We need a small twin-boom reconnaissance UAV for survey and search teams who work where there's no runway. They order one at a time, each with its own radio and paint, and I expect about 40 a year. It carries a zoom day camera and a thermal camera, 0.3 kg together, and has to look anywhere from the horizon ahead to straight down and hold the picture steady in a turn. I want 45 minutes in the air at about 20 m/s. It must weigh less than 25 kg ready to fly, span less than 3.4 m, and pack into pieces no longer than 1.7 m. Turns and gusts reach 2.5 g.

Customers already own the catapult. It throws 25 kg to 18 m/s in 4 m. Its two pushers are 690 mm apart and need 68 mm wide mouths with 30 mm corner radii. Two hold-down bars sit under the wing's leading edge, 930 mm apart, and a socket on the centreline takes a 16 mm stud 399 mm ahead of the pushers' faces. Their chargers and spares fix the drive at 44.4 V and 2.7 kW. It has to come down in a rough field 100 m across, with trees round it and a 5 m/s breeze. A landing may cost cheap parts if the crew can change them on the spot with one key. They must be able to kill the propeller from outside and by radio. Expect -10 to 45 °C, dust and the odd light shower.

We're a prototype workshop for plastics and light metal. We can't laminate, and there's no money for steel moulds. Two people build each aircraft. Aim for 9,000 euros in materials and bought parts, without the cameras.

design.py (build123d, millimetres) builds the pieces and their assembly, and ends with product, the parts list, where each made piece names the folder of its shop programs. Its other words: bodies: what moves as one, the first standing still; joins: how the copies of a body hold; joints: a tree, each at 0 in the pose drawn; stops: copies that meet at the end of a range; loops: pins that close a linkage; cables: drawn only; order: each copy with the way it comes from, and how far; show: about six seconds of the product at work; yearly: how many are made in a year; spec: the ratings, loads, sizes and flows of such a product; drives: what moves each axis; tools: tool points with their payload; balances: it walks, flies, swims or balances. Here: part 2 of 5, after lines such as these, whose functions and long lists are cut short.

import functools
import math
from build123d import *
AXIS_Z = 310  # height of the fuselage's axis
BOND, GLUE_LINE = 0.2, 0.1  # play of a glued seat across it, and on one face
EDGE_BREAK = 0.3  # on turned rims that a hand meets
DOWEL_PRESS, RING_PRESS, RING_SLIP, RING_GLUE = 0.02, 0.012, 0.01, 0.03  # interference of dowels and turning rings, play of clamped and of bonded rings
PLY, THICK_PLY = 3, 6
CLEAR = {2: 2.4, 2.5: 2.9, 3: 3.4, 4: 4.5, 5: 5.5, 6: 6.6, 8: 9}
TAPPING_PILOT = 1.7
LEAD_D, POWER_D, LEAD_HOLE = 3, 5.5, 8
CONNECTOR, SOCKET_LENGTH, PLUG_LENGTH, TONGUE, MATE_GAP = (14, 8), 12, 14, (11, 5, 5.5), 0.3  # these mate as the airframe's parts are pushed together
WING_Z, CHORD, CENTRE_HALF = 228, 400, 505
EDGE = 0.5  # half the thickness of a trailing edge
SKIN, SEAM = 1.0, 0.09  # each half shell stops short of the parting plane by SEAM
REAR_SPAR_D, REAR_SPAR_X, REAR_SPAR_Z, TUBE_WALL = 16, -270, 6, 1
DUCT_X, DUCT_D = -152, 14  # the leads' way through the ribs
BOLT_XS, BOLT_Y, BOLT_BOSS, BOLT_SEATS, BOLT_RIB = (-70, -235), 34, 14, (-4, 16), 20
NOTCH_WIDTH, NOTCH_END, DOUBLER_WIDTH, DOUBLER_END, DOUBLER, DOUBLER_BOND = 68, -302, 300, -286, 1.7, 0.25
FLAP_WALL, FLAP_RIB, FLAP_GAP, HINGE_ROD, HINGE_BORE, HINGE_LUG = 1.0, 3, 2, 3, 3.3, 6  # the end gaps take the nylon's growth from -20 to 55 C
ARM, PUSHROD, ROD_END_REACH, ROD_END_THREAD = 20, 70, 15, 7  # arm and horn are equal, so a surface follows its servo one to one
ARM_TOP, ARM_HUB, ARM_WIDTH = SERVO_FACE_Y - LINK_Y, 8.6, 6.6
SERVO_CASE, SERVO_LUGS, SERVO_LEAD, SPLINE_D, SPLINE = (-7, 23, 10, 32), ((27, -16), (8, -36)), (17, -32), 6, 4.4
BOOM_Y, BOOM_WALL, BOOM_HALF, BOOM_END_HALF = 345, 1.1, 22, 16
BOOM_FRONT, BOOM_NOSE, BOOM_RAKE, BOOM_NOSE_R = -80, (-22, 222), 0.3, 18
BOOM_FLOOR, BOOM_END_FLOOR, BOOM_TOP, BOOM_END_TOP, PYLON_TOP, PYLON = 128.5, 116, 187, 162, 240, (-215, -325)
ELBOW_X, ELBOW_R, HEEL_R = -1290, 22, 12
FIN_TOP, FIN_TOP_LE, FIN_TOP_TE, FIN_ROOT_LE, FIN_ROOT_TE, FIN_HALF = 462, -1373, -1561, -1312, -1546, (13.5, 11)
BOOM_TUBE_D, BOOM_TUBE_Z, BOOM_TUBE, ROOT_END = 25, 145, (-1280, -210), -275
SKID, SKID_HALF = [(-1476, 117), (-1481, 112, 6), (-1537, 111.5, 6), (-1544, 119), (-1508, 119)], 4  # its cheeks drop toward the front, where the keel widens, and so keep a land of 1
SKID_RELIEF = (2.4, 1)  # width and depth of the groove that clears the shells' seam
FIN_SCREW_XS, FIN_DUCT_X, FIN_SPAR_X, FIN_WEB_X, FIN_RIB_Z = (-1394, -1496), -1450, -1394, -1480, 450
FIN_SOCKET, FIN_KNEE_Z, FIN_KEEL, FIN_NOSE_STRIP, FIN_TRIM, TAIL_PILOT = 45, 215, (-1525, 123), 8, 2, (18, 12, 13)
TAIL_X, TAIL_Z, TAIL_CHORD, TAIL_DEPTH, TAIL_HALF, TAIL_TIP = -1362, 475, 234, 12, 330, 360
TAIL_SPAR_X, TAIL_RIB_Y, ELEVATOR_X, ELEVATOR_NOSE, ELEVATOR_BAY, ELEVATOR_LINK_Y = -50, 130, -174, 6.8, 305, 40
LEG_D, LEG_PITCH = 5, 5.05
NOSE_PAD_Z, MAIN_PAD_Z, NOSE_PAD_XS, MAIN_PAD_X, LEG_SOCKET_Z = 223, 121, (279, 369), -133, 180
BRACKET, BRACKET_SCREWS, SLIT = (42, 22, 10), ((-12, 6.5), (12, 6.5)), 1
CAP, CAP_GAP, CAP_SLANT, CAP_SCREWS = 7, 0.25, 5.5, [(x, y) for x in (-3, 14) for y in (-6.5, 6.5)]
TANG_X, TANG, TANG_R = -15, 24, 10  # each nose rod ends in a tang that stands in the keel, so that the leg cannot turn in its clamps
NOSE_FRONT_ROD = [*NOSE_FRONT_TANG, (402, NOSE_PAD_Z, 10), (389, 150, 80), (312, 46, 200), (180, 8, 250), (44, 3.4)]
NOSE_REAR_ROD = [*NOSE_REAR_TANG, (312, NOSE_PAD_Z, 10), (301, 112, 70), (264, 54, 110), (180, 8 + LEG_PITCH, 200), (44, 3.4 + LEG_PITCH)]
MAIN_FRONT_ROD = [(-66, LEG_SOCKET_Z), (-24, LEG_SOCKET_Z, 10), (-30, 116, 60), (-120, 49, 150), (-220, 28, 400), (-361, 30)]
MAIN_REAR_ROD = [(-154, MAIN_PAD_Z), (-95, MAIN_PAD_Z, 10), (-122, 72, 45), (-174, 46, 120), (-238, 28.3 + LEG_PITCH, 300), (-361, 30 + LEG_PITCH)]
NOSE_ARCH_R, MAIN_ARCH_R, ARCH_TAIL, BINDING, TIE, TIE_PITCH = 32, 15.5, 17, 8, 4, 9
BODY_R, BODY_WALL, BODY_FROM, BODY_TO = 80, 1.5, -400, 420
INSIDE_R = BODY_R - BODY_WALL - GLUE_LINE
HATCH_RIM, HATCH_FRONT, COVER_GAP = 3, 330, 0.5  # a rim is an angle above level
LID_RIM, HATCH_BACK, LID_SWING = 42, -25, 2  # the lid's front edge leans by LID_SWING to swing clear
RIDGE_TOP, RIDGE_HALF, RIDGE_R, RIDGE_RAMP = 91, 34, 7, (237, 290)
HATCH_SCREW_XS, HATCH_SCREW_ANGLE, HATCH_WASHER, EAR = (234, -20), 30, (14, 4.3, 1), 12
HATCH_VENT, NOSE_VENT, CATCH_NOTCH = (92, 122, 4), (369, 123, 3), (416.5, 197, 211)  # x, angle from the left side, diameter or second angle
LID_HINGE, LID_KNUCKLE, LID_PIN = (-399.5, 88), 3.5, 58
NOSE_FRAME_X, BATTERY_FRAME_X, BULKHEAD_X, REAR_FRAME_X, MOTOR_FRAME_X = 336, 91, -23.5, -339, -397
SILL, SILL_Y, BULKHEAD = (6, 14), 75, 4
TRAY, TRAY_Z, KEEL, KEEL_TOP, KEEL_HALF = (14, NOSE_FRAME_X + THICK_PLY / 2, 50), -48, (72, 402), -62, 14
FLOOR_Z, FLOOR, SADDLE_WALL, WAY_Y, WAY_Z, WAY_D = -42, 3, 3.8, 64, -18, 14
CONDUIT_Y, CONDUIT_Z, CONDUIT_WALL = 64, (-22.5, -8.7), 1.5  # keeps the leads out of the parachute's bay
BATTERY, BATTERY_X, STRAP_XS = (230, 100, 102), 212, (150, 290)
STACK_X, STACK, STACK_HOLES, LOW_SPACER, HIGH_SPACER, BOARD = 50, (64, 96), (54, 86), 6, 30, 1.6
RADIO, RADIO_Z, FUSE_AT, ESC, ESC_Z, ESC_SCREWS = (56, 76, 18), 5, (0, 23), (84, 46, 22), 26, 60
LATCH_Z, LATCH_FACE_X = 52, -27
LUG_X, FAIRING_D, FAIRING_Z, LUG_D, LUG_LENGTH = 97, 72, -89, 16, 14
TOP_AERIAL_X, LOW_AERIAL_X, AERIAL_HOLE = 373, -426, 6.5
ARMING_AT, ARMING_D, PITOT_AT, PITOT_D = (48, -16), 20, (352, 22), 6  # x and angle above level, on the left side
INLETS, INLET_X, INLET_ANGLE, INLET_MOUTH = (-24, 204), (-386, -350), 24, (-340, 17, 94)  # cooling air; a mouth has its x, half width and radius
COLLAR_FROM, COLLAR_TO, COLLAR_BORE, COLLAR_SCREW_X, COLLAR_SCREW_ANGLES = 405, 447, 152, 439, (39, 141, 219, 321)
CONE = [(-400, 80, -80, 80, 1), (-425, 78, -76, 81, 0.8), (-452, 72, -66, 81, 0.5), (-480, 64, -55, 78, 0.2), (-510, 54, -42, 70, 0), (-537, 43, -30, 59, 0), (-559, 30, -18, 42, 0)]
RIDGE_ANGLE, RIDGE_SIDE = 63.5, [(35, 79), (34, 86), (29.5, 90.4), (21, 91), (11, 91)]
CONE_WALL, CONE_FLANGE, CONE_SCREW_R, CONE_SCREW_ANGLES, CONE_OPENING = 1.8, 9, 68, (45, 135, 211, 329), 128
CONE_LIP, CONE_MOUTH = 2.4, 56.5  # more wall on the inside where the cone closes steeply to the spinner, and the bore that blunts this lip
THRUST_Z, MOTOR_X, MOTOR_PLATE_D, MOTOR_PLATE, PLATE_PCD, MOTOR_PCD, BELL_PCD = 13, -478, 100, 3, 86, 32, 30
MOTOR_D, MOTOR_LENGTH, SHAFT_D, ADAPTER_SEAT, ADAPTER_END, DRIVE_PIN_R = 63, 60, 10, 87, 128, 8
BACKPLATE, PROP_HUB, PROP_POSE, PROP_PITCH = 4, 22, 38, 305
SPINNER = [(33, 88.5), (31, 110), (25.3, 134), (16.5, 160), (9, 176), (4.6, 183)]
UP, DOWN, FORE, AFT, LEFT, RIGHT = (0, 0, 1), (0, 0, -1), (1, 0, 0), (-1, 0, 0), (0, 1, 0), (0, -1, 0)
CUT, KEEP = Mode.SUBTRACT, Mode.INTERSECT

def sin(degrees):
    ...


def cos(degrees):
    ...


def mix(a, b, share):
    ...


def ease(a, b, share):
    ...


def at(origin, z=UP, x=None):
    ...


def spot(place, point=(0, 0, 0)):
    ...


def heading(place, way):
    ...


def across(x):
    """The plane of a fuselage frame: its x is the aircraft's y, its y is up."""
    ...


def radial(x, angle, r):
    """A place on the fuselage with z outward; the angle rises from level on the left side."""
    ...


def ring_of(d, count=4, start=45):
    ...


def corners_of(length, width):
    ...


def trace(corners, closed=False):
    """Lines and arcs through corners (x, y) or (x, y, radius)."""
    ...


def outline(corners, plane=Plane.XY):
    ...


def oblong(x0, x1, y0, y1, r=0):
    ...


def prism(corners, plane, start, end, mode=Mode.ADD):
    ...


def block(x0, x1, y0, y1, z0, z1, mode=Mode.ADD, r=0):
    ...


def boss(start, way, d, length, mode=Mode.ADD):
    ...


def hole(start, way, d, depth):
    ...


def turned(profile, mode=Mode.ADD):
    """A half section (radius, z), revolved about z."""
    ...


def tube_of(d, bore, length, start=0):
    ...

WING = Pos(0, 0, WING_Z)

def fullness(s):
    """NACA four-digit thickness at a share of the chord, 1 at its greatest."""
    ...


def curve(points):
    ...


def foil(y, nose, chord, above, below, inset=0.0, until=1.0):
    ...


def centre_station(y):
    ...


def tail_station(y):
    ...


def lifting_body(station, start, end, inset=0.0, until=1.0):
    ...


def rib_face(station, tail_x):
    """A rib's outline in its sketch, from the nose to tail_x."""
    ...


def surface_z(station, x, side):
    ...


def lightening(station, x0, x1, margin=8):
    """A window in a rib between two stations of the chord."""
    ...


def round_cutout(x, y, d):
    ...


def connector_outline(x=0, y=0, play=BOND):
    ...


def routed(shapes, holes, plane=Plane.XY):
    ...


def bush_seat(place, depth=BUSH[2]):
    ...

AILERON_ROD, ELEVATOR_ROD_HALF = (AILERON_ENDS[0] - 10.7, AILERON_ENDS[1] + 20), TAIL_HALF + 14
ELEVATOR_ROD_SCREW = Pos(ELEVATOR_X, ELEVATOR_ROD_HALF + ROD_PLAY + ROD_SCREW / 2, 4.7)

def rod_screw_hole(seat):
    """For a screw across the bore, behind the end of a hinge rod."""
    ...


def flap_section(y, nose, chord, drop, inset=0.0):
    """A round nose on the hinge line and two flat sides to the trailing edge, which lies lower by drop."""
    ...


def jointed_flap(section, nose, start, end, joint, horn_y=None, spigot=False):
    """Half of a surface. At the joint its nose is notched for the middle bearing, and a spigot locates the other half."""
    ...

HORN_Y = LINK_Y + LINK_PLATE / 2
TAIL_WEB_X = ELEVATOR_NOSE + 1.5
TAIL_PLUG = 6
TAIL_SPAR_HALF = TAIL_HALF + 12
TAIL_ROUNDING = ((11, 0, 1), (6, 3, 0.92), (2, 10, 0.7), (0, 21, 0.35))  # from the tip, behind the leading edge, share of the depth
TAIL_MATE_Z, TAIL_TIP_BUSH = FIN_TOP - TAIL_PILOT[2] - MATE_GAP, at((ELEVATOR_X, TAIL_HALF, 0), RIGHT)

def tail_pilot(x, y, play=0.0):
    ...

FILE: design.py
@functools.cache
def make_tail_tip():
    """Closes the tailplane and holds the ends of spar and hinge rod. Its pilot enters the fin's top, on the left with the elevator's plug."""
    foot_nose, pilot_x, pilot_z = FIN_TOP_LE - TAIL_X, FIN_DUCT_X - TAIL_X, TAIL_MATE_Z + MATE_GAP - TAIL_Z
    rounding = [foil(TAIL_TIP - y, -back, TAIL_CHORD - 1.15 * back, TAIL_DEPTH * share, TAIL_DEPTH * share) for y, back, share in TAIL_ROUNDING]
    with BuildPart() as part:
        prism(tail_pilot(pilot_x, BOOM_Y), Plane.XY, pilot_z, 0)
        chamfer(part.edges().group_by(Axis.Z)[0], 0.8)
        add(Solid.make_loft([foil(*tail_station(TAIL_HALF)), *rounding], ruled=True))
        foot = Face(foil(0, foot_nose, FIN_TOP_LE - FIN_TOP_TE, FIN_HALF[1], FIN_HALF[1]))
        extrude(Pos(0, BOOM_Y, FIN_TOP - TAIL_Z) * Rot(90, 0, 0) * foot, TAIL_Z - FIN_TOP, dir=UP)
        with BuildSketch(Plane.XZ.offset(-TAIL_HALF)):
            add(rib_face(tail_station(0), ELEVATOR_X + TAIL_WEB_X))
        extrude(amount=TAIL_PLUG)
        hole((TAIL_SPAR_X, TAIL_SPAR_HALF + BOND, 0), RIGHT, REAR_SPAR_D + BOND, 30)
        hole((ELEVATOR_X, TAIL_HALF - 1, 0), LEFT, HINGE_BORE, 40)
        bush_seat(TAIL_TIP_BUSH)
        rod_screw_hole(ELEVATOR_ROD_SCREW)
        for x0, x1 in ((-124, -64), (-160, -144)):
            extrude(Plane.XZ.offset(-BOOM_Y - 6) * lightening(tail_station(0), x0, x1, 3), 30, dir=RIGHT, mode=CUT)
        prism(connector_outline(pilot_x, BOOM_Y), Plane.XY, pilot_z, pilot_z + PLUG_LENGTH, CUT)
        hole((pilot_x, BOOM_Y, 0), DOWN, LEAD_HOLE - 1, 20)
        for x in FIN_SCREW_XS:
            hole((x - TAIL_X, BOOM_Y, 0), DOWN, CLEAR[4], 20)
            hole((x - TAIL_X, BOOM_Y, 0), UP, 7.8, 20)
    return part.part


def elevator_section(y, inset=0.0):
    return flap_section(y, ELEVATOR_NOSE, TAIL_CHORD + ELEVATOR_X, 0, inset)


ELEVATOR_ENDS = tuple(side * (ELEVATOR_BAY - FLAP_GAP) - ELEVATOR_LINK_Y for side in (-1, 1))
ELEVATOR_HALVES = [(-ELEVATOR_LINK_Y, ELEVATOR_ENDS[1], -ELEVATOR_LINK_Y), (ELEVATOR_ENDS[0], -ELEVATOR_LINK_Y, -ELEVATOR_LINK_Y)]


def make_left_elevator():
    return jointed_flap(elevator_section, ELEVATOR_NOSE, *ELEVATOR_HALVES[0], HORN_Y, spigot=True)


def make_right_elevator():
    return jointed_flap(elevator_section, ELEVATOR_NOSE, *ELEVATOR_HALVES[1])


def make_elevator_rod():
    return tube_of(HINGE_ROD, 0, 2 * ELEVATOR_ROD_HALF)


# ================================================================ booms and fins: y counts from the boom's middle plane
def dome(distance, r):
    return math.sqrt(1 - (1 - min(max(distance, 0) / r, 1)) ** 2)


ELBOW_Z = BOOM_END_TOP + ELBOW_R
FIN_LEAN = math.degrees(math.atan2(FIN_ROOT_LE - FIN_TOP_LE, FIN_TOP - ELBOW_Z))


def fin_edges(z):
    """x of the fin's leading and trailing edge."""
    return mix(FIN_ROOT_LE, FIN_TOP_LE, (z - ELBOW_Z) / (FIN_TOP - ELBOW_Z)), mix(FIN_ROOT_TE, FIN_TOP_TE, (z - BOOM_END_FLOOR) / (FIN_TOP - BOOM_END_FLOOR))


def boom_rows():
    """Sections that run aft along the boom, fan round the elbow and rise up the fin: inner end, outer end, half width, length of the inner rounding, floor."""
    rows = []
    for x in (-70, -110, -150, -185, -215, -237, -259, -281, -303, -325, -350, -385, -435, -500, -590, -700, -820, -940, -1050, -1140, -1200, -1240, -1268, ELBOW_X):
        share = (x - PYLON[1]) / (ELBOW_X - PYLON[1])
        top = ease(PYLON_TOP, mix(BOOM_TOP, BOOM_END_TOP, share), (x - PYLON[0]) / (PYLON[1] - PYLON[0]))
        floor = ease(BOOM_FLOOR, BOOM_END_FLOOR, share)
        rows.append(((x, top), (x, floor), mix(BOOM_HALF, BOOM_END_HALF, max(share, 0)), min(BOOM_HALF, (top - floor) / 2), floor))
    heel = fin_edges(BOOM_END_FLOOR + HEEL_R)[1] + HEEL_R
    fan = [(x, BOOM_END_FLOOR) for x in (-1310, -1333, -1360, -1392, -1428, -1466, -1498, -1519, heel)]
    fan += [(heel - HEEL_R * sin(a), BOOM_END_FLOOR + HEEL_R * (1 - cos(a))) for a in (45, 90)] + [(fin_edges(z)[1], z) for z in (144, 165, 192)]
    inner = [(ELBOW_X - ELBOW_R * sin(a), ELBOW_Z - ELBOW_R * cos(a)) for a in (20, 35, 47, 58, 68, 90 - FIN_LEAN)]
    inner += [(fin_edges(z)[0], z) for z in (184, 187, 189, 191, 193, 196, 201, 210)]
    for k, (a, b) in enumerate(zip(inner, fan), 1):
        rows.append((a, b, ease(BOOM_END_HALF, FIN_HALF[0], k / 7), ease(BOOM_HALF, 0.3 * (FIN_ROOT_LE - FIN_ROOT_TE), k / 8), BOOM_END_FLOOR))
    for z in (228, 262, 305, 350, 395, 440, FIN_TOP + 12):
        nose, tail = fin_edges(z)
        rows.append(((nose, z), (tail, z), mix(*FIN_HALF, (z - 210) / (FIN_TOP - 210)), 0.3 * (nose - tail), BOOM_END_FLOOR))
    return rows


@functools.cache
def boom_grid():
    grid = []
    for inner, outer, half, rounding, floor in boom_rows():
        grid.append([])
        for k in range(19):
            share = (1 - cos(10 * k)) / 2
            x, z = mix(inner[0], outer[0], share), mix(inner[1], outer[1], share)
            nose, tail = fin_edges(z)
            s = min(max((nose - x) / (nose - tail), 0.3), 1)
            taper = fullness(s) + EDGE / half * (s - 0.3) / 0.7
            grid[-1].append(Vector(x, half * dome(share * math.dist(inner, outer), rounding) * dome(z - floor, BOOM_HALF - 0.5) * taper, z))
    return grid


@functools.cache
def boom_half_body(inset):
    """The left half of boom and fin, with a drafted skirt past the middle plane."""
    grid, sections = boom_grid(), []
    for i, row in enumerate(grid):
        way, points = (row[-1] - row[0]).normalized(), []
        for k, p in enumerate(row):
            along = grid[min(i + 1, len(grid) - 1)][k] - grid[max(i - 1, 0)][k]
            normal = (row[min(k + 1, 18)] - row[max(k - 1, 0)]).cross(along).normalized()
            if i in (0, len(grid) - 1):
                square = way.cross(Vector(LEFT)).normalized()
                normal -= square * normal.dot(square)
            points.append(p - normal * inset - way * (0.3 * inset * normal.Y**2 * (k == 18)))
        feet = [Vector(p.X, -8, p.Z) + Vector(way.X, 0, way.Z) * out for p, out in ((points[-1], 2), (points[0], -2))]
        sections.append(Wire([curve(points), *Wire.make_polygon([points[-1], *feet, points[0]], close=False).edges()]))
    return Solid.make_loft(sections)


def boom_shell_cuts():
    """Routed from a shell, as (x, z): the seat under the wing, the leg's pad and the fin's trailing edge."""
    underside = [(x, round(WING_Z + surface_z(centre_station(0), x, -1) - 0.6, 2)) for x in (-70, -100, -130, -160, -200, -240, DOUBLER_END + 3)]
    seat = [*underside, (DOUBLER_END, underside[-1][1] - DOUBLER - 0.5), (-315, underside[-1][1]), (-315, 260), (-70, 260)]
    x0, x1 = MAIN_PAD_X - BRACKET[0] / 2 - 1, MAIN_PAD_X + BRACKET[0] / 2 + 1
    edge = [(fin_edges(z)[1] + ahead, z) for ahead, way in ((FIN_TRIM, 1), (-10, -1)) for z in (BOOM_END_FLOOR - 6, FIN_TOP + 6)[::way]]
    return [seat, [(x1, 116), (x1, BOOM_FLOOR + 5.5, 2.1), (x0, BOOM_FLOOR + 5.5, 2.1), (x0, 116)], edge], []


@functools.cache
def make_boom_shell():
    """The left half of boom and fin."""
    with BuildPart() as part:
        add(boom_half_body(0))
        block(-1600, BOOM_FRONT - BOND, SEAM, 40, 100, FIN_TOP - BOND, KEEP)
        add(boom_half_body(BOOM_WALL), mode=CUT)
        routed(*boom_shell_cuts(), Plane.XZ)
    return part.part


def make_boom_tube():
    return tube_of(BOOM_TUBE_D, BOOM_TUBE_D - 2 * TUBE_WALL, BOOM_TUBE[1] - BOOM_TUBE[0])


def pylon_section(x, inset):
    half, centre = BOOM_HALF - inset, BOOM_FLOOR + BOOM_HALF
    keel = Edge.make_three_point_arc((x, -half, centre), (x, 0, centre - half), (x, half, centre))
    return Face(Wire([keel, *Wire.make_polygon([(x, half, centre), (x, half, 260 + inset), (x, -half, 260 + inset), (x, -half, centre)], close=False).edges()]))


def pylon_nose(inset):
    lean = math.degrees(math.atan(BOOM_RAKE))
    face = Plane((BOOM_NOSE[0] - inset / cos(lean), 0, BOOM_NOSE[1]), z_dir=(cos(lean), 0, -sin(lean)))
    with BuildPart() as part:
        extrude(pylon_section(BOOM_FRONT + inset, inset), 90, dir=FORE)
        split(bisect_by=face, keep=Keep.BOTTOM)
        front = part.faces().sort_by(Axis(face.origin, face.z_dir))[-1]
        fillet(front.edges().sort_by(Axis.Z)[:-1], BOOM_NOSE_R - inset)
    return part.part


def insert_hole(start, way, size, length):
    """The seat of a heat-set insert, with room for the screw's tip."""
    hole(start, way, size + 1, length)
    hole(start, way, size + 0.4, length + 4)


BOOM_WALL_X, BOOM_MATE_Z = -202, WING_Z - 15


def make_boom_root():
    """The boom's nose, and inside the shells the carrier of wing bolts, boom tube and leg."""
    fit, seat = BOOM_WALL + BOND + 0.1, WING_Z + BOLT_SEATS[0]
    with BuildPart() as part:
        add(pylon_nose(0))
        extrude(pylon_section(BOOM_FRONT, fit), BOOM_FRONT - ROOT_END, dir=AFT)
        prism([(-210, 270), (-210, 216), (ROOT_END - 1, 182), (ROOT_END - 1, 270)], Plane.XZ, -30, 30, CUT)
        add(WING * lifting_body(centre_station, -30, 30, -0.5), mode=CUT)
        block(-300, 10, -30, 30, WING_Z, 280, CUT)
        add(pylon_nose(2.2), mode=CUT)
        extrude(pylon_section(BOOM_FRONT - 2, fit + 1.5), BOOM_FRONT - 2 - BOOM_WALL_X, dir=AFT, mode=CUT)
        block(ROOT_END - 1, BOOM_WALL_X - 3, -BOOM_HALF + fit + 1.5, BOOM_HALF - fit - 1.5, BOOM_TUBE_Z + 15, 260, CUT)
        for x0, x1 in ((-135, -95), (-190, -145)):
            prism(oblong(x0, x1, 158, 200, 10), Plane.XZ, -30, 30, CUT)
        block(BOOM_FRONT - 1, BOLT_XS[0], -2, 2, BOOM_FLOOR + 1.8, 210)
        block(BOLT_XS[1] - 1.5, BOLT_XS[1] + 1.5, -19.5, 19.5, BOOM_TUBE_Z + 14, 198)
        for x, foot in zip(BOLT_XS, (LEG_SOCKET_Z - 6, BOOM_TUBE_Z + 14)):
            boss((x, 0, foot), UP, BOLT_BOSS, seat - foot)
            insert_hole((x, 0, seat), DOWN, 6, 12)
        boss((BOLT_XS[0], 0, LEG_SOCKET_Z), FORE, 11, 32.5)
        hole((MAIN_FRONT_ROD[0][0], 0, LEG_SOCKET_Z), FORE, LEG_D + BOND, 50)
        with BuildPart() as floor:  # spreads the leg's moment to the side walls
            extrude(pylon_section(MAIN_PAD_X + 27, fit + 0.5), 54, dir=AFT)
            block(-200, 0, -30, 30, MAIN_PAD_Z, MAIN_PAD_Z + 19, KEEP)
        leg_pad(MAIN_PAD_X, MAIN_PAD_Z, MAIN_PAD_Z + 18)
        hole((BOOM_TUBE[1], 0, BOOM_TUBE_Z), AFT, BOOM_TUBE_D + BOND, 80)
        hole((BOOM_WALL_X + 1, 0, BOOM_TUBE_Z), AFT, LEAD_HOLE, 20)
        block(DUCT_X - 9, DUCT_X + 9, -19.5, 19.5, 202, BOOM_MATE_Z - 3)  # the bridge that holds the tail's plug
        prism(connector_outline(DUCT_X), Plane.XY, 190, BOOM_MATE_Z, CUT)
    return part.part


FIN_FIT = BOOM_WALL + 0.13


def fin_filler(*outlines):
    """What lies between the two shells within outlines of (x, z)."""
    for corners in outlines:
        prism(corners, Plane.XZ, -30, 0)
    add(boom_half_body(FIN_FIT), mode=KEEP)
    mirror(about=Plane.XZ)


def spine(side, windows=()):
    """Stands on the boom's tube, above or below it, and gives both shells a land along their seam."""
    foot, half = BOOM_TUBE_Z + side * (BOOM_TUBE_D / 2 + GLUE_LINE), THICK_PLY / 2
    crest = lambda x: side * max(side * p.Z for p, _ in boom_half_body(FIN_FIT).find_intersection_points(Axis((x, half, 0), UP)))
    xs = [mix(ROOT_END - BOND, BOOM_TUBE[0] + FIN_SOCKET + BOND, (k / 20) ** 2) for k in range(21)]
    with BuildPart() as part:
        with BuildSketch(Plane.XZ):
            with BuildLine():
                edge = Spline(*[(x, crest(x)) for x in xs])
                Polyline(edge @ 1, (xs[-1], foot), (xs[0], foot), edge @ 0)
            make_face()
            for x0, x1 in windows:
                add(outline([(x0, foot + 5, 2), (x1, foot + 5, 2), (x1, crest(x1) - 6, 2), (x0, crest(x0) - 6, 2)]), mode=CUT)
        extrude(amount=half, both=True)
    return part.part


SPINE_WINDOWS = [(x - 92, x) for x in range(-330, -730, -100)]


def make_upper_spine():
    return spine(1, SPINE_WINDOWS)


def make_lower_spine():
    return spine(-1)


def make_fin_plug():
    """A knee from the boom's tube to the fin's spar. Its two arms back the seams of the fin's leading edge and keel."""
    front, spar, (heel, keel), top = BOOM_TUBE[0] + FIN_SOCKET, FIN_SPAR_X + PLY + GLUE_LINE, FIN_KEEL, FIN_RIB_Z - GLUE_LINE
    strip = [(fin_edges(z)[0] - FIN_NOSE_STRIP, z) for z in (top, FIN_KNEE_Z)]
    with BuildPart() as part:
        fin_filler([(front, 100), (front, top), *strip, (spar, FIN_KNEE_Z), (spar, keel), (heel, keel), (heel, 100)])
        window = [(BOOM_TUBE[0] - 8, keel + 1, 6), (spar + 5, keel + 1, 8), (spar + 5, FIN_KNEE_Z - 5, 8), (FIN_ROOT_LE - 17, FIN_KNEE_Z - 5, 6), (FIN_ROOT_LE - 8, 164, 20), (BOOM_TUBE[0] - 8, 154, 6)]
        prism(window, Plane.XZ, -30, 30, CUT)
        hole((BOOM_TUBE[0], 0, BOOM_TUBE_Z), FORE, BOOM_TUBE_D + BOND, 60)
        hole((BOOM_TUBE[0] + 1, 0, BOOM_TUBE_Z), AFT, 2 * LEAD_HOLE, BOOM_TUBE[0] - spar + 2)
    return part.part


def make_fin_rib():
    """Closes the fin's top, with the tailplane's inserts, the seat of its pilot, and under this that of the elevator's socket."""
    floor = TAIL_MATE_Z - SOCKET_LENGTH
    with BuildPart() as part:
        fin_filler(oblong(-1522, -1340, FIN_RIB_Z, FIN_TOP), oblong(FIN_DUCT_X - 12, FIN_DUCT_X + 12, floor - 2, FIN_TOP - 1))
        prism(tail_pilot(FIN_DUCT_X, 0, 2 * BOND), Plane.XY, TAIL_MATE_Z, FIN_TOP, CUT)
        prism(connector_outline(FIN_DUCT_X), Plane.XY, floor, FIN_TOP, CUT)
        hole((FIN_DUCT_X, 0, floor), DOWN, LEAD_HOLE - 1, 3)
        for x in FIN_SCREW_XS:
            insert_hole((x, 0, FIN_TOP), DOWN, 4, 8)
    return part.part


def make_heel_skid():
    with BuildPart() as part:
        prism(SKID, Plane.XZ, -SKID_HALF, 0)
        add(boom_half_body(-BOND), mode=CUT)
        block(SKID[-2][0] - 1, SKID[0][0] + 1, 0, SKID_RELIEF[0] / 2, BOOM_END_FLOOR - SKID_RELIEF[1], SKID[-1][1], CUT)
        mirror(about=Plane.XZ)
    return part.part


def fin_web(x, slot=None):
    """An upright plywood web between the shells, from x forward."""
    half_width = lambda z: min(max(p.Y for p, _ in boom_half_body(FIN_FIT).find_intersection_points(Axis((face, 0, z), LEFT))) for face in (x, x + PLY))
    edge = [(half_width(z), z) for z in (mix(FIN_KEEL[1] + GLUE_LINE, FIN_RIB_Z - GLUE_LINE, (k / 16) ** 2) for k in range(17))]
    with BuildPart() as part:
        with BuildSketch(across(x)):
            Polygon(*edge, *[(-y, z) for y, z in edge[::-1]], align=None)
            if slot:
                add(outline(slot), mode=CUT)
        extrude(amount=PLY)
    return part.part


def make_fin_spar():
    return fin_web(FIN_SPAR_X, oblong(-LEAD_HOLE / 2, LEAD_HOLE / 2, BOOM_TUBE_Z - 7, BOOM_TUBE_Z + 7, 3))


def make_fin_web():
    return fin_web(FIN_WEB_X)


# ================================================================ spring legs
# In steel they spring back from a landing at about 1 m/s; under the parachute's 4.5 m/s they take a set, and are unclamped and replaced.
def arch(rear, front, r):
    """Corners of the arch that lies against the second or third straight of the rear rod and the third or fourth of the front rod."""
    lines = []
    for (a, b), sign in ((rear, 1), (front, -1)):
        down = (Vector(*b[:2]) - Vector(*a[:2])).normalized()
        lines.append((Vector(*a[:2]), down, Vector(-down.Y, down.X) * sign))
    (p, u, m), (q, v, n) = lines
    reach = r + LEG_PITCH
    centre = p + m * reach + u * ((reach - (p + m * reach - q).dot(n)) / u.dot(n))
    sweep = 360 - m.get_angle(n)
    start = math.degrees(math.atan2(-m.Y, -m.X))
    knees = [centre + Vector(cos(start - sweep * k / 4), sin(start - sweep * k / 4)) * (r / cos(sweep / 4)) for k in (1, 3)]
    ends = [centre - m * r + u * ARCH_TAIL, centre - n * r + v * ARCH_TAIL]
    bindings = [(end - way * BINDING / 2 - side * LEG_PITCH / 2, way) for end, way, side in zip(ends, (u, v), (m, n))]
    return [(ends[0].X, ends[0].Y), *[(k.X, k.Y, r) for k in knees], (ends[1].X, ends[1].Y)], bindings


NOSE_ARCH, NOSE_BOUND = arch(NOSE_REAR_ROD[2:4], NOSE_FRONT_ROD[3:5], NOSE_ARCH_R)
MAIN_ARCH, MAIN_BOUND = arch(MAIN_REAR_ROD[1:3], MAIN_FRONT_ROD[2:4], MAIN_ARCH_R)


def binding_places(bound, front):
    way = (Vector(*front[-1]) - Vector(*front[-2][:2])).normalized()
    return [at((p.X, 0, p.Y), (w.X, 0, w.Y), LEFT) for p, w in (*bound, (Vector(*front[-1]) - way * 8 + Vector(0, LEG_PITCH / 2), way))]


def tie_place(rear, front):
    """Where the two rods have closed in to the tie's pitch."""
    upper, lower = trace(rear), trace(front)
    p = min((upper @ (k / 200) for k in range(90, 170)), key=lambda p: abs(lower.distance_to(p) - TIE_PITCH + 0.5))
    q = lower.closest_points(p)[0]
    return at(((p.X + q.X) / 2, 0, (p.Y + q.Y) / 2), (p.Y - q.Y, 0, q.X - p.X), LEFT)


def make_binding(pitch, width):
    """Aramid cord wound round two rods and soaked in epoxy."""
    with BuildPart() as part:
        with BuildSketch():
            SlotCenterToCenter(pitch, LEG_D + 2, rotation=90)
            SlotCenterToCenter(pitch, LEG_D + 0.04, rotation=90, mode=CUT)
        extrude(amount=width / 2, both=True)
    return part.part


def leg_pad(x, z, top):
    """The seat of a leg's clamp, whose rod lies at z, with two inserts."""
    seat = z + BRACKET[2] / 2
    block(x - BRACKET[0] / 2, x + BRACKET[0] / 2, -BRACKET[1] / 2, BRACKET[1] / 2, seat, top, r=2)
    for u, v in BRACKET_SCREWS:
        insert_hole((x + u, v, seat), UP, 4, 8)


def nose_pad(x, z):
    """The upper half of a nose rod's clamp, with four inserts, a pocket for the rod's bend and a socket for its tang."""
    seat, tang, half = z + CAP_GAP, x + TANG_X, (LEG_D + BOND) / 2
    prism(pad_outline(x), Plane.XY, seat, z + 12)
    hole((tang + TANG_R, 0, z), FORE, LEG_D, BRACKET[0] / 2 - TANG_X - TANG_R + 1)
    block(tang - half - BOND, tang + TANG_R, -half - BOND, half + BOND, z, z + TANG_R, CUT)
    hole((tang, 0, z), UP, LEG_D + BOND, TANG + 5)
    for u, v in CAP_SCREWS:
        insert_hole((x + u, v, seat), UP, 4, 8)


def make_nose_leg_cap():
    """The lower half of a nose rod's clamp; four screws draw it against the rod."""
    back = -BRACKET[0] / 2
    with BuildPart() as part:
        prism(pad_outline(0), Plane.XY, -CAP, -CAP_GAP)
        prism([(back - 1, -CAP), (back + CAP_SLANT, -CAP), (back - 1, CAP_SLANT + 1 - CAP)], Plane.XZ, -BRACKET[1], BRACKET[1], CUT)
        hole((back, 0, 0), FORE, LEG_D, BRACKET[0])
        for x, y in CAP_SCREWS:
            hole((x, y, 0), DOWN, CLEAR[4], CAP)
    return part.part


def make_leg_bracket():
    """A slit clamp round the rod, which lies along x; its two screws draw the slit shut and hold it to its pad."""
    length, width, height = BRACKET
    with BuildPart() as part:
        with BuildSketch():
            RectangleRounded(length, width, 2)
            for x, y in BRACKET_SCREWS:
                round_cutout(x, y, CLEAR[4])
        extrude(amount=height / 2, both=True)
        hole((-length, 0, 0), FORE, LEG_D, 2 * length)
        block(-length, length, 0, width, -SLIT / 2, SLIT / 2, CUT)
    return part.part


# ================================================================ fuselage
SADDLE_XS = [2 - (CHORD + 4) * (k / 20) ** 2 for k in range(21)]


def saddle_angle(x):
    """Half the angle, from the keel line, of the opening in which the wing lies."""
    top = WING_Z - AXIS_Z + surface_z(centre_station(0), min(max(x - 2 * math.exp(x / 60), -CHORD), 0), 1) + 0.8
    return math.degrees(math.acos(min(-top / BODY_R, cos(7))))


def sector(x, start, end):
    """A slice of the fuselage between two angles, for cuts that run square through its wall."""
    reach = 2.5 * BODY_R
    return outline([(0, 0), (reach * cos(start), reach * sin(start)), (reach * cos(end), reach * sin(end))], across(x))


def above(rim):
    """The fuselage's section above two rims."""
    y, z = 1.5 * BODY_R * cos(rim), 1.5 * BODY_R * sin(rim)
    return [(0, 0), (y, z), (y, 2 * BODY_R), (-y, 2 * BODY_R), (-y, z)]


def pad_outline(x, margin=0.0):
    return oblong(x - BRACKET[0] / 2 - margin, x + BRACKET[0] / 2 + margin, -BRACKET[1] / 2 - margin, BRACKET[1] / 2 + margin, 2 + margin)


SCOOP_X, SCOOP_HOLE = (421, 434), 7
TUBE_HOLES = [(LUG_X, -90, CLEAR[8]), (TOP_AERIAL_X, 90, AERIAL_HOLE), (*ARMING_AT, ARMING_D + 0.6), (*PITOT_AT, PITOT_D + BOND), NOSE_VENT]
# The tube is sprung open at its seam while the bare frame slides in on its sills, until these stop in the collar.
# Glue is then run in through the openings of hatch, lid and wing, and band clamps draw the tube shut on the frames.
TUBE_SEAM = 0.2  # degrees left open where the rolled sheet closes, in line with the lid's left rim


def make_fuselage_tube():
    with BuildPart() as part:
        with BuildSketch(across(BODY_FROM)):
            Circle(BODY_R)
            Circle(BODY_R - BODY_WALL, mode=CUT)
        extrude(amount=BODY_TO - BODY_FROM)
        prism(above(HATCH_RIM), across(0), HATCH_BACK - COVER_GAP, HATCH_FRONT, CUT)
        prism(above(LID_RIM), across(0), BODY_FROM - 1, HATCH_BACK, CUT)
        extrude(sector(HATCH_FRONT - 1, LID_RIM, LID_RIM + TUBE_SEAM), 100, dir=FORE, mode=CUT)
        add(Solid.make_loft([sector(x, -90 - saddle_angle(x), -90 + saddle_angle(x)).outer_wire() for x in SADDLE_XS]), mode=CUT)
        for x in NOSE_PAD_XS:
            prism(pad_outline(x, 0.5), Plane.XY, -90, -70, CUT)
        for angle in INLETS:
            extrude(sector(INLET_X[0], angle - INLET_ANGLE / 2, angle + INLET_ANGLE / 2), INLET_X[1] - INLET_X[0], dir=FORE, mode=CUT)
        extrude(sector(*CATCH_NOTCH), 10, dir=FORE, mode=CUT)
        for x, angle, d in TUBE_HOLES:
            place = radial(x, angle, BODY_R - 10)
            hole(place.position, heading(place, UP), d, 20)
    return part.part


def sill_notches():
    with Locations((SILL_Y + 2, 0), (-SILL_Y - 2, 0)):
        Rectangle(SILL[0] + 4 + BOND, SILL[1] + BOND, mode=CUT)


def cable_ways():
    for side in (1, -1):
        round_cutout(side * WAY_Y, WAY_Z, WAY_D)


def conduit_notches():
    for side in (1, -1):
        add(outline(oblong(side * CONDUIT_Y, side * 90, CONDUIT_Z[0], 0, 2)), mode=CUT)


def keel_notch():
    add(outline(oblong(-KEEL_HALF - 0.15, KEEL_HALF + 0.15, -90, KEEL_TOP + 0.15)), mode=CUT)


def tray_slot():
    add(outline(oblong(-TRAY[2] - 0.15, TRAY[2] + 0.15, TRAY_Z - PLY - 0.1, TRAY_Z + 1.5)), mode=CUT)


def frame_of(features):
    with BuildPart() as part:
        with BuildSketch(across(-THICK_PLY / 2)):
            Circle(INSIDE_R)
            features()
        extrude(amount=THICK_PLY)
    return part.part


def make_nose_frame():
    """The battery's front stop. The radio's shelf stands ahead of it, and is reached through the collar."""
    def features():
        sill_notches(), cable_ways(), keel_notch(), tray_slot()
        add(outline(oblong(-33, 33, -36, 56, 18)), mode=CUT)
        for z, y in corners_of(*STACK_HOLES):
            round_cutout(y, RADIO_Z + z, CLEAR[3])
    return frame_of(features)


def make_battery_frame():
    """A half frame, the battery's rear stop."""
    def features():
        sill_notches(), cable_ways(), keel_notch(), tray_slot()
        add(outline(oblong(-90, 90, SILL[1] / 2 - 1, 90)), mode=CUT)
        add(outline([(-50, 10), (-36, -22, 12), (36, -22, 12), (50, 10)]), mode=CUT)
    return frame_of(features)


def over_wing(x):
    """Height of a frame's foot where it stands on the wing."""
    return WING_Z - AXIS_Z + surface_z(centre_station(0), x + THICK_PLY / 2, 1) + 0.8


CONE_SCREWS = [(CONE_SCREW_R * cos(angle), CONE_SCREW_R * sin(angle)) for angle in CONE_SCREW_ANGLES]

def make_rear_frame():
    def features():
        sill_notches(), conduit_notches()
        add(outline(oblong(-90, 90, -90, over_wing(REAR_FRAME_X))), mode=CUT)
        add(outline(oblong(-90, 90, 72, 90)), mode=CUT)
        add(outline(oblong(-42, 42, -52, -10, 14)), mode=CUT)
        for side in (1, -1):
            round_cutout(side * ESC_SCREWS / 2, ESC_Z, CLEAR[3])
        for y, z in CONE_SCREWS:  # for the driver
            round_cutout(y, z, 9)
    return frame_of(features)


def make_motor_frame():
    def features():
        sill_notches()
        round_cutout(0, THRUST_Z, MOTOR_D)
        add(outline(oblong(-32, 32, -56, -32, 10)), mode=CUT)
        for y, z in ring_of(PLATE_PCD):
            round_cutout(y, THRUST_Z + z, CLEAR[5])
        for y, z in CONE_SCREWS:
            round_cutout(y, z, CLEAR[4])
    return frame_of(features)


def ear(x, side):
    """The seat of a hatch screw, with its insert."""
    place = radial(x, 90 - side * (90 - HATCH_SCREW_ANGLE), INSIDE_R)
    insert_hole(place.position, heading(place, DOWN), 4, 8)


EAR_TOP = 52


def make_hatch_frame():
    """A U round the battery, whose ears take the front hatch screws."""
    half = BATTERY[1] / 2 + 2
    with BuildPart() as part:
        with BuildSketch(across(-EAR / 2)):
            Circle(INSIDE_R)
            sill_notches(), cable_ways(), keel_notch(), tray_slot()
            add(outline(oblong(-half, half, TRAY_Z, 90)), mode=CUT)
            add(outline(oblong(-90, 90, EAR_TOP, 90)), mode=CUT)
        extrude(amount=EAR)
        for side in (1, -1):
            ear(0, side)
    return part.part


SILL_FROM, SILL_TO, SILL_MITRE = BODY_FROM + 0.5, COLLAR_FROM + 8, 30


def sill_section():
    """Its outer face is bevelled to lie in the tube."""
    heights = [SILL[1] * share for share in (-1 / 2, -1 / 6, 1 / 6, 1 / 2)]
    return [(-SILL[0] / 2, heights[0]), *[(round(math.sqrt(INSIDE_R**2 - z**2) - SILL_Y, 2), z) for z in heights], (-SILL[0] / 2, heights[-1])]


def spruce_strip(length):
    with BuildPart() as part:
        prism(sill_section(), across(0), 0, length)
    return part.part


def make_sill():
    """Its mitred end leads the frame into the tube, and keys the collar."""
    length = SILL_TO - SILL_FROM
    with BuildPart() as part:
        add(spruce_strip(length + SILL[0]))
        split(bisect_by=Plane((length, 0, 0), z_dir=(cos(SILL_MITRE), sin(SILL_MITRE), 0)), keep=Keep.BOTTOM)
    return part.part


STRUT_FROM, STRUT_TO, STRUT_ANGLE = BULKHEAD_X + BULKHEAD / 2, BATTERY_FRAME_X - THICK_PLY / 2, -31


def make_strut():
    """Carries the nose's weight into the saddle, past the neck between the hatch and the wing's opening."""
    return spruce_strip(STRUT_TO - STRUT_FROM)


STACK_POSTS = [(STACK_X + u, v) for u, v in corners_of(*STACK_HOLES)]


def make_tray():
    with BuildPart() as part:
        with BuildSketch():
            add(outline(oblong(TRAY[0], TRAY[1], -TRAY[2], TRAY[2], 3)))
            for x, y in STACK_POSTS:
                round_cutout(x, y, CLEAR[3])
            with Locations((195, 0), (290, 0)):
                RectangleRounded(56, 60, 12, mode=CUT)
        extrude(amount=-PLY)
    return part.part


FUSE_SCREWS = 46
SHELF_SCREWS = [(side * FUSE_SCREWS / 2, FUSE_AT[1]) for side in (1, -1)]  # hold the fuse module on one shelf, the radio behind the other


def make_shelf():
    with BuildPart() as part:
        with BuildSketch():
            RectangleRounded(*STACK, 4)
            for x, y in [*corners_of(*STACK_HOLES), *SHELF_SCREWS]:
                round_cutout(x, y, CLEAR[3])
        extrude(amount=PLY)
    return part.part


def make_damping_pad():
    with BuildPart() as part:
        with BuildSketch():
            RectangleRounded(56, 40, 4)
            RectangleRounded(32, 16, 4, mode=CUT)
        extrude(amount=4)
    return part.part


LUG_SEAT = -74


def make_keel():
    """Carries the nose leg's pads and the launch lug."""
    with BuildPart() as part:
        with BuildSketch(across(KEEL[0])):
            Circle(INSIDE_R)
            add(outline(oblong(-KEEL_HALF, KEEL_HALF, -90, KEEL_TOP)), mode=KEEP)
        extrude(amount=KEEL[1] - KEEL[0])
        for x0, x1 in ((116, 224), (305, 330)):
            block(x0, x1, 2 - KEEL_HALF, KEEL_HALF - 2, -76, KEEL_TOP, CUT, r=3)
        hole((LUG_X, 0, LUG_SEAT), UP, 21, 20)
        hole((LUG_X, 0, -90), UP, CLEAR[8], 30)
        for x in NOSE_PAD_XS:
            nose_pad(x, NOSE_PAD_Z - AXIS_Z)
    return part.part


def make_lug_fairing():
    r = FAIRING_D / 2
    with BuildPart() as part:
        with BuildSketch(Plane.XZ):
            with BuildLine():
                crown = ThreePointArc((LUG_D / 2 + 2, FAIRING_Z), (r - 10, FAIRING_Z + 3.6), (r, -BODY_R + 1))
                Polyline(crown @ 1, (r, -66), (CLEAR[8] / 2, -66), (CLEAR[8] / 2, FAIRING_Z), crown @ 0)
            make_face()
        revolve(axis=Axis.Z)
        boss((-50, 0, 0), FORE, 2 * BODY_R + 0.1, 100, CUT)
    return part.part


LUG_STUD, LUG_PLAIN = 25, 10


def make_launch_lug():
    r = LUG_D / 2
    with BuildPart() as part:
        turned([(0, -LUG_LENGTH), (r - 3, -LUG_LENGTH), (r, 3 - LUG_LENGTH), (r, 0), (4, 0), (4, LUG_STUD - 0.8), (3.2, LUG_STUD), (0, LUG_STUD)])
    return part.part


LATCH_SERVO = at((LATCH_FACE_X, 0, LATCH_Z), AFT, DOWN)
LATCH_WAY = 13  # the latch servo goes in beside its place and slides across
GUIDE_HALF, GUIDE_PLAY, GUIDE_Z = 29, 0.3, (52, 66)  # two cheeks keep the lid's catch from being pushed aside
BEAM, BEAM_RISE, SADDLE_RISE, BRIDLE_EYE = 22, 6, 18, (62, -33)


def make_wing_saddle():
    """The floor of the parachute's bay, with a conduit along each side. Two cross beams take the wing bolts, and in their ends the four legs of the bridle."""
    front, back = BULKHEAD_X - BULKHEAD / 2 - GLUE_LINE, REAR_FRAME_X + THICK_PLY / 2 + GLUE_LINE
    seat = WING_Z - AXIS_Z + BOLT_SEATS[1]
    with BuildPart() as part:
        with BuildSketch(across(back)):
            Circle(INSIDE_R)
            add(outline(oblong(-90, 90, FLOOR_Z - FLOOR, FLOOR_Z + SADDLE_RISE)), mode=KEEP)
            with BuildSketch(across(back), mode=Mode.PRIVATE) as room:
                Circle(INSIDE_R - SADDLE_WALL)
                add(outline(oblong(-90, 90, FLOOR_Z, 0)), mode=KEEP)
            add(room.sketch_local, mode=CUT)
            for side in (1, -1):
                add(outline(oblong(side * (CONDUIT_Y - CONDUIT_WALL), side * 90, CONDUIT_Z[0] - CONDUIT_WALL, CONDUIT_Z[1] + CONDUIT_WALL, 3.5)))
                add(outline(oblong(side * CONDUIT_Y, side * 95, *CONDUIT_Z, 2)), mode=CUT)
            Circle(INSIDE_R, mode=KEEP)
        extrude(amount=front - back)
        for x0, x1 in ((-140, -92), (-212, -160), (-305, -258)):
            block(x0, x1, -36, 36, FLOOR_Z - FLOOR, FLOOR_Z, CUT, r=12)
        for x in BOLT_XS:
            with BuildSketch(across(x - BEAM / 2)):
                Circle(INSIDE_R - 1)
                add(outline(oblong(-90, 90, max(over_wing(x + side * BEAM / 2) for side in (1, -1)) + 0.5, FLOOR_Z + SADDLE_RISE)), mode=KEEP)
                add(outline(oblong(-55.5, 55.5, FLOOR_Z + BEAM_RISE, 0, 6)), mode=CUT)
                for side in (1, -1):
                    round_cutout(side * BRIDLE_EYE[0], BRIDLE_EYE[1], 6)
            extrude(amount=BEAM)
            for side in (1, -1):
                boss((x, side * BOLT_Y, seat), UP, BOLT_BOSS, FLOOR_Z - seat)
                insert_hole((x, side * BOLT_Y, seat), UP, 6, 12)
    return part.part


def make_bulkhead():
    """Front wall of the parachute's bay; carries the latch servo and the rear hatch screws."""
    front = BULKHEAD_X + BULKHEAD / 2
    nose, tail, thick, depth = SERVO_CASE
    with BuildPart() as part:
        with BuildSketch(across(front - BULKHEAD)):
            Circle(INSIDE_R)
            add(outline(oblong(-90, 90, -90, over_wing(BULKHEAD_X - 6))), mode=CUT)
            add(outline(oblong(-16, 16, -70, FLOOR_Z - 6)), mode=CUT)
            add(outline(oblong(-90, 90, 66, 90)), mode=CUT)
            sill_notches(), conduit_notches()
            for side in (1, -1):
                add(outline(oblong(side * 34 - 13, side * 34 + 13, -28, 24, 10)), mode=CUT)
        extrude(amount=BULKHEAD)
        with BuildSketch(across(HATCH_SCREW_XS[1] - EAR / 2)):
            Circle(INSIDE_R)
            Circle(INSIDE_R - 14, mode=CUT)
            add(outline(oblong(-90, 90, 28, EAR_TOP)), mode=KEEP)
        extrude(amount=EAR)
        for side in (1, -1):
            ear(HATCH_SCREW_XS[1], side)
            block(CATCH_X - 4, front - 1, side * (GUIDE_HALF + GUIDE_PLAY), side * (GUIDE_HALF + GUIDE_PLAY + BULKHEAD), *GUIDE_Z)
        block(front - 1, LATCH_FACE_X + depth + 9, -thick / 2 - 2.7, -thick / 2 - 0.2, LATCH_Z - tail - 9, LATCH_Z - nose)
        block(front - BULKHEAD - 1, front + 1, -thick / 2 - 0.2, thick / 2 + LATCH_WAY + 0.5, LATCH_Z - tail - 0.2, BODY_R, CUT)
        for u, v in SERVO_LUGS:
            p = spot(LATCH_SERVO, (u, 0, v))
            boss((p.X, -1, p.Z), RIGHT, 6.4, 6)
            hole((p.X, 0, p.Z), RIGHT, TAPPING_PILOT, 10)
    return part.part


def ridge(rows, inset):
    """The raised back along the covers, through rows (x, top)."""
    half, r = RIDGE_HALF - inset, RIDGE_R - inset
    return Solid.make_loft([outline([(-half - 4, 45 + inset), (half + 4, 45 + inset), (half, top - inset, r), (-half, top - inset, r)], across(x)).outer_wire() for x, top in rows], ruled=True)


def cover(front, back, rim, lean=0):
    """The top of the fuselage between two stations."""
    rows = [(RIDGE_RAMP[1], 66), (RIDGE_RAMP[0], RIDGE_TOP), (BODY_FROM - 5, RIDGE_TOP)]
    boss((BODY_FROM - 4, 0, 0), FORE, 2 * BODY_R, 750)
    add(ridge(rows, 0))
    hole((BODY_FROM - 6, 0, 0), FORE, 2 * (BODY_R - BODY_WALL), 760)
    add(ridge([(x - 1, top) for x, top in rows], BODY_WALL), mode=CUT)
    prism(above(rim + 0.05), across(0), back, front, KEEP)
    if lean:
        low = INSIDE_R * sin(rim)
        prism([(front - lean, low), (front + 1, low), (front + 1, RIDGE_TOP + 1), (front, RIDGE_TOP + 1)], Plane.XZ, -90, 90, CUT)


SEAL_R, SEAL_FOOT, SEAL_HEIGHT, SEAL_INSIDE = BODY_R - BODY_WALL - 0.02, SILL[1] / 2, 3, 73.5  # drawn pressed; the strips pass outside the bulkhead's ears on their way in
HATCH_SEALS = {"rear": (BULKHEAD_X + BULKHEAD / 2 + GLUE_LINE, HATCH_SCREW_XS[0] - EAR / 2 - GLUE_LINE), "front": (HATCH_SCREW_XS[0] + EAR / 2 + GLUE_LINE, HATCH_FRONT - 2.6)}


def make_hatch_seal(where):
    """A foam strip on a sill, against the inside of the hatch."""
    start, end = HATCH_SEALS[where]
    low, high = SEAL_FOOT, SEAL_FOOT + SEAL_HEIGHT
    with BuildPart() as part:
        prism([(SEAL_INSIDE, low), (math.sqrt(SEAL_R**2 - low**2), low), (math.sqrt(SEAL_R**2 - high**2), high), (SEAL_INSIDE, high)], across(0), (start - end) / 2, (end - start) / 2)
    return part.part


def make_hatch_arch_seal():
    """Stands against the nose frame, under the joint between hatch and tube."""
    start = HATCH_SEALS["front"][1] + GLUE_LINE
    with BuildPart() as part:
        with BuildSketch(across(start)):
            Circle(SEAL_R)
            Circle(SEAL_R - 4.5, mode=CUT)
            add(outline(oblong(-90, 90, -90, SEAL_FOOT)), mode=CUT)
        extrude(amount=NOSE_FRAME_X - THICK_PLY / 2 - start)
    return part.part


def make_hatch():
    with BuildPart() as part:
        cover(HATCH_FRONT - COVER_GAP, HATCH_BACK, HATCH_RIM)
        for x, angle, d in [*[(*place, CLEAR[4]) for place in EARS], HATCH_VENT]:
            place = radial(x, angle, BODY_R - 5)
            hole(place.position, heading(place, UP), d, 10)
    return part.part


EARS = [(x, angle) for x in HATCH_SCREW_XS for angle in (HATCH_SCREW_ANGLE, 180 - HATCH_SCREW_ANGLE)]
LATCH_PIN, CATCH, CATCH_SLOT = 8, 3, 3.7
CATCH_X = LATCH_FACE_X - ARM_TOP - LATCH_PIN / 2
LATCH_SHUT, CATCH_RAMP, CATCH_DRAW = 104, (75, 100), 1.7  # angles from the left about the servo's shaft; the ramp draws the lid down at 13 degrees
LANYARD_EYE = (-386, 0, 84.5)


def latch_way():
    """Where the latch's pin runs in the catch: up a ramp, then on an arc about the servo's shaft, so that the lid's pull does not turn it."""
    polar = lambda angle, r: (r * cos(angle), LATCH_Z + r * sin(angle))
    (entry, crest), end, floor, roof = CATCH_RAMP, LATCH_SHUT + 8, ARM - CATCH_SLOT / 2, ARM + CATCH_SLOT / 2
    lip, clear = polar(entry, floor - CATCH_DRAW), GUIDE_HALF - 5
    with BuildSketch() as way:
        with BuildLine():
            ThreePointArc(lip, polar((entry + crest) / 2, floor - CATCH_DRAW / 2), polar(crest, floor))
            ThreePointArc(polar(crest, floor), polar(LATCH_SHUT, floor), polar(end, floor))
            Polyline(polar(end, floor), polar(end, roof), polar(crest, roof + 1), (clear, polar(crest, roof + 1)[1]), (clear, LATCH_Z), (lip[0], LATCH_Z), lip)
        make_face()
    return way.sketch


def make_parachute_lid():
    """Its tail is a cradle that only lies under the pin: thrown open, the lid comes off, and trails on its lanyard."""
    x, z = LID_HINGE
    foot = GUIDE_Z[0] + 4
    with BuildPart() as part:
        cover(HATCH_BACK - COVER_GAP, BODY_FROM + COVER_GAP, LID_RIM, LID_SWING)
        hole((x, -RIDGE_HALF - 4, z), LEFT, 2 * LID_KNUCKLE + 1, 2 * RIDGE_HALF + 8)
        boss((x, -14.7, z), LEFT, 2 * LID_KNUCKLE, 29.4)
        block(x + 1, x + 10, -14.7, 14.7, z - 1, RIDGE_TOP - 0.5)
        hole((x, -40, z), LEFT, HINGE_BORE, 80)
        block(x - 5, x + HINGE_BORE / 2, -15, 15, z, RIDGE_TOP + 2, CUT)
        prism(oblong(LANYARD_EYE[0] - 4, LANYARD_EYE[0] + 4, LANYARD_EYE[2] - 4, RIDGE_TOP - 0.5, 1), Plane.XZ, -2, 2)
        hole(Vector(LANYARD_EYE) - Vector(0, 3, 0), LEFT, 3, 6)
        with BuildSketch(across(CATCH_X - CATCH / 2)):  # the catch
            add(outline([(side * y, z) for side in (1, -1) for y, z in ((GUIDE_HALF, RIDGE_TOP - 1), (GUIDE_HALF, foot + 5), (GUIDE_HALF - 2, foot))[::side]]))
            add(latch_way(), mode=CUT)
        extrude(amount=CATCH)
    return part.part


def make_lid_pin():
    return tube_of(HINGE_ROD, 0, LID_PIN, -LID_PIN / 2)


COLLAR_R = BODY_R + 0.3
SILL_KEY = (SILL[1] + BOND, SILL_TO - 0.3)  # width and floor of the notches that take the sills' ends


def make_nose_collar():
    """z runs forward along the fuselage's axis."""
    bore, shoulder = COLLAR_BORE / 2, BODY_TO + BOND
    with BuildPart() as part:
        turned([(bore, COLLAR_FROM), (INSIDE_R - 0.5, COLLAR_FROM), (INSIDE_R, COLLAR_FROM + 0.5), (INSIDE_R, shoulder), (COLLAR_R - EDGE_BREAK, shoulder), (COLLAR_R, shoulder + EDGE_BREAK),
                (COLLAR_R, COLLAR_TO - 0.5), (COLLAR_R - 0.5, COLLAR_TO), (bore + 0.5, COLLAR_TO), (bore, COLLAR_TO - 0.5)])
        for angle, z, d in COLLAR_HOLES:
            hole((0, 0, z), (cos(angle), sin(angle), 0), d, 90)
        block(-90, 90, -SILL_KEY[0] / 2, SILL_KEY[0] / 2, COLLAR_FROM, SILL_KEY[1], CUT)
    return part.part


COLLAR_HOLES = [*[(angle, COLLAR_SCREW_X, CLEAR[4]) for angle in COLLAR_SCREW_ANGLES], *[(angle, 427.5, SCOOP_HOLE) for angle in (266, 274)]]


def make_air_scoop():
    back, front = SCOOP_X
    with BuildPart() as part:
        prism([(back - 0.5, -70), (back - 0.5, -82), (front - 5, -92, 3), (front - 1, -92), (front, -70)], Plane.XZ, -13, 13)
        prism([(back + 3, -70), (back + 3, -81.4), (front - 3.4, -89.2), (front + 2, -89.2), (front + 2, -70)], Plane.XZ, -9.8, 9.8, CUT)
        boss((back - 5, 0, 0), FORE, 2 * COLLAR_R + BOND, 30, CUT)
    return part.part


def make_cooling_scoop():
    """Rams air through the tube, past the speed controller and the motor. z points out from the fuselage's axis."""
    (back, _), (mouth, half, top), wall = INLET_X, INLET_MOUTH, 2
    with BuildPart() as part:
        boss((back - 8, 0, 0), FORE, 2 * (BODY_R + wall), mouth - back + 8)
        block(back - 8, mouth, -half - 6, half + 6, 0, top, KEEP, r=4)
        prism([(back - 4, 70), (back - 4, BODY_R), (back + 20, top + wall, 40), (mouth, top + wall), (mouth, 70)], Plane.XZ, -half - wall, half + wall)
        prism([(back, 70), (back, BODY_R + 0.5), (back + 20.5, top, 38), (mouth + 1, top), (mouth + 1, 70)], Plane.XZ, -half, half, CUT)
        boss((back - 10, 0, 0), FORE, 2 * (BODY_R + GLUE_LINE), mouth - back + 20, CUT)
    return part.part


LOCK_TAB = 1.5


def make_lock_tab():
    with BuildPart() as part:
        with BuildSketch():
            with Locations((-7, 0)):
                SlotOverall(23, 9)
            Circle(CLEAR[4] / 2, mode=CUT)
        extrude(amount=LOCK_TAB)
    return part.part


# ================================================================ tail cone and propeller drive
def cone_body(inset):
    """An oval that closes to the spinner; the covers' raised back fades out along it."""
    foot, sections = RIDGE_ANGLE, []
    for k, (x, half, bottom, top, raised) in enumerate(CONE):
        last = k == len(CONE) - 1
        wall = inset * (1 + 0.025 * k) + CONE_LIP * (inset > 0 and last)
        x += (inset > 0) * ((k == 0) - last)
        oval = lambda a: Vector(x, (half - wall) * cos(a), (top + bottom) / 2 + ((top - bottom) / 2 - wall) * sin(a))
        back = [oval(foot)]
        for n, (y, z) in enumerate([*RIDGE_SIDE, (0, RIDGE_TOP), *[(-y, z) for y, z in RIDGE_SIDE[::-1]]], 1):
            back.append(oval(mix(foot, 180 - foot, n / (2 * len(RIDGE_SIDE) + 2))) * (1 - raised) + Vector(x, y * (half - 2 * wall) / BODY_R, z + top - wall - BODY_R) * raised)
        sections.append(Wire([curve([*back, oval(180 - foot)]), curve([oval(mix(180 - foot, 360 + foot, n / 20)) for n in range(21)])]))
    return Solid.make_loft(sections)


LOW_AERIAL_Z = -77
PLATE_HOLES = ring_of(PLATE_PCD)


def make_tail_cone():
    x, z = LID_HINGE
    with BuildPart() as part:
        add(cone_body(0))
        with BuildPart(mode=CUT) as room:
            add(cone_body(CONE_WALL))
            block(BODY_FROM - 4.5, BODY_FROM + 1, -90, 90, -90, 100, CUT)
        hole((BODY_FROM + 1, 0, 0), AFT, CONE_OPENING, 7)
        end, _, bottom, top, _ = CONE[-1]
        hole((end - 1, 0, (bottom + top) / 2), FORE, CONE_MOUTH, 6)
        for u, v in CONE_SCREWS:
            boss((BODY_FROM, u, v), AFT, 11, CONE_FLANGE + 3)
            insert_hole((BODY_FROM, u, v), AFT, 4, 8)
        boss((LOW_AERIAL_X, 0, LOW_AERIAL_Z), UP, 14, 6)
        hole((LOW_AERIAL_X, 0, LOW_AERIAL_Z), DOWN, 13, 5)
        hole((LOW_AERIAL_X, 0, -90), UP, AERIAL_HOLE, 25)
        for y in (-12, 0, 12):  # air outlets
            block(-536, -516, y - 3, y + 3, -45, -22, CUT, r=2.9)
        hole((x, -14.9, z), LEFT, 2 * LID_KNUCKLE + 0.8, 29.8)
        block(x - 8, x + 1, -14.9, 14.9, z + 1, RIDGE_TOP + 2, CUT)
        for y in (-RIDGE_HALF + 4.5, 15):
            boss((x, y, z), LEFT, 2 * LID_KNUCKLE, RIDGE_HALF - 19.5)
        hole((x, -40, z), LEFT, HINGE_ROD + GLUE_LINE, 80)
    return part.part


def make_motor_plate():
    with BuildPart() as part:
        with BuildSketch():
            Circle(MOTOR_PLATE_D / 2)
            Circle(9, mode=CUT)
            for points, size in ((PLATE_HOLES, 5), (ring_of(MOTOR_PCD), 4)):
                for x, y in points:
                    round_cutout(x, y, CLEAR[size])
            for angle in range(0, 360, 90):  # for air and the motor's leads
                SlotArc(Edge.make_circle(31, start_angle=angle - 16, end_angle=angle + 16), 13, mode=CUT)
        extrude(amount=-MOTOR_PLATE)
    return part.part


ADAPTER_FLANGE, ADAPTER_NECK, ADAPTER_THREAD, ADAPTER_RECESS, SPINNER_THREAD, DRIVE_PIN_DEPTH = (38, 4), 22, 110, 5, 13, 7
HUB_SEAT, DRIVE_PIN_HOLE = ADAPTER_SEAT + BACKPLATE, 3.1


def make_propeller_adapter():
    d, thick = ADAPTER_FLANGE
    foot, r = MOTOR_LENGTH, SHAFT_D / 2
    with BuildPart() as part:
        turned([(r + 0.3, foot), (d / 2, foot), (d / 2, foot + thick), (ADAPTER_NECK / 2, foot + thick), (ADAPTER_NECK / 2, ADAPTER_SEAT), (r, ADAPTER_SEAT),
                (r, ADAPTER_END - 1), (r - 1, ADAPTER_END), (0, ADAPTER_END), (0, foot + ADAPTER_RECESS), (r, foot + ADAPTER_RECESS), (r, foot + 0.3)])
        for x, y in ring_of(BELL_PCD):
            hole((x, y, foot), UP, CLEAR[3], thick)
        hole((0, DRIVE_PIN_R, ADAPTER_SEAT), DOWN, 3 - DOWEL_PRESS, DRIVE_PIN_DEPTH)
        hole((0, 0, ADAPTER_END), DOWN, 4, SPINNER_THREAD)
    return part.part


def make_spinner_backplate():
    r, lip = SPINNER[0]
    with BuildPart() as part:
        turned([(SHAFT_D / 2 + 0.05, ADAPTER_SEAT), (r - EDGE_BREAK, ADAPTER_SEAT), (r, ADAPTER_SEAT + EDGE_BREAK), (r, lip - EDGE_BREAK), (r - EDGE_BREAK, lip),
                (r - 2, lip), (r - 2, HUB_SEAT - 0.5), (r - 2.5, HUB_SEAT), (SHAFT_D / 2 + 0.05, HUB_SEAT)])
        hole((0, DRIVE_PIN_R, ADAPTER_SEAT), UP, DRIVE_PIN_HOLE, BACKPLATE)
    return part.part
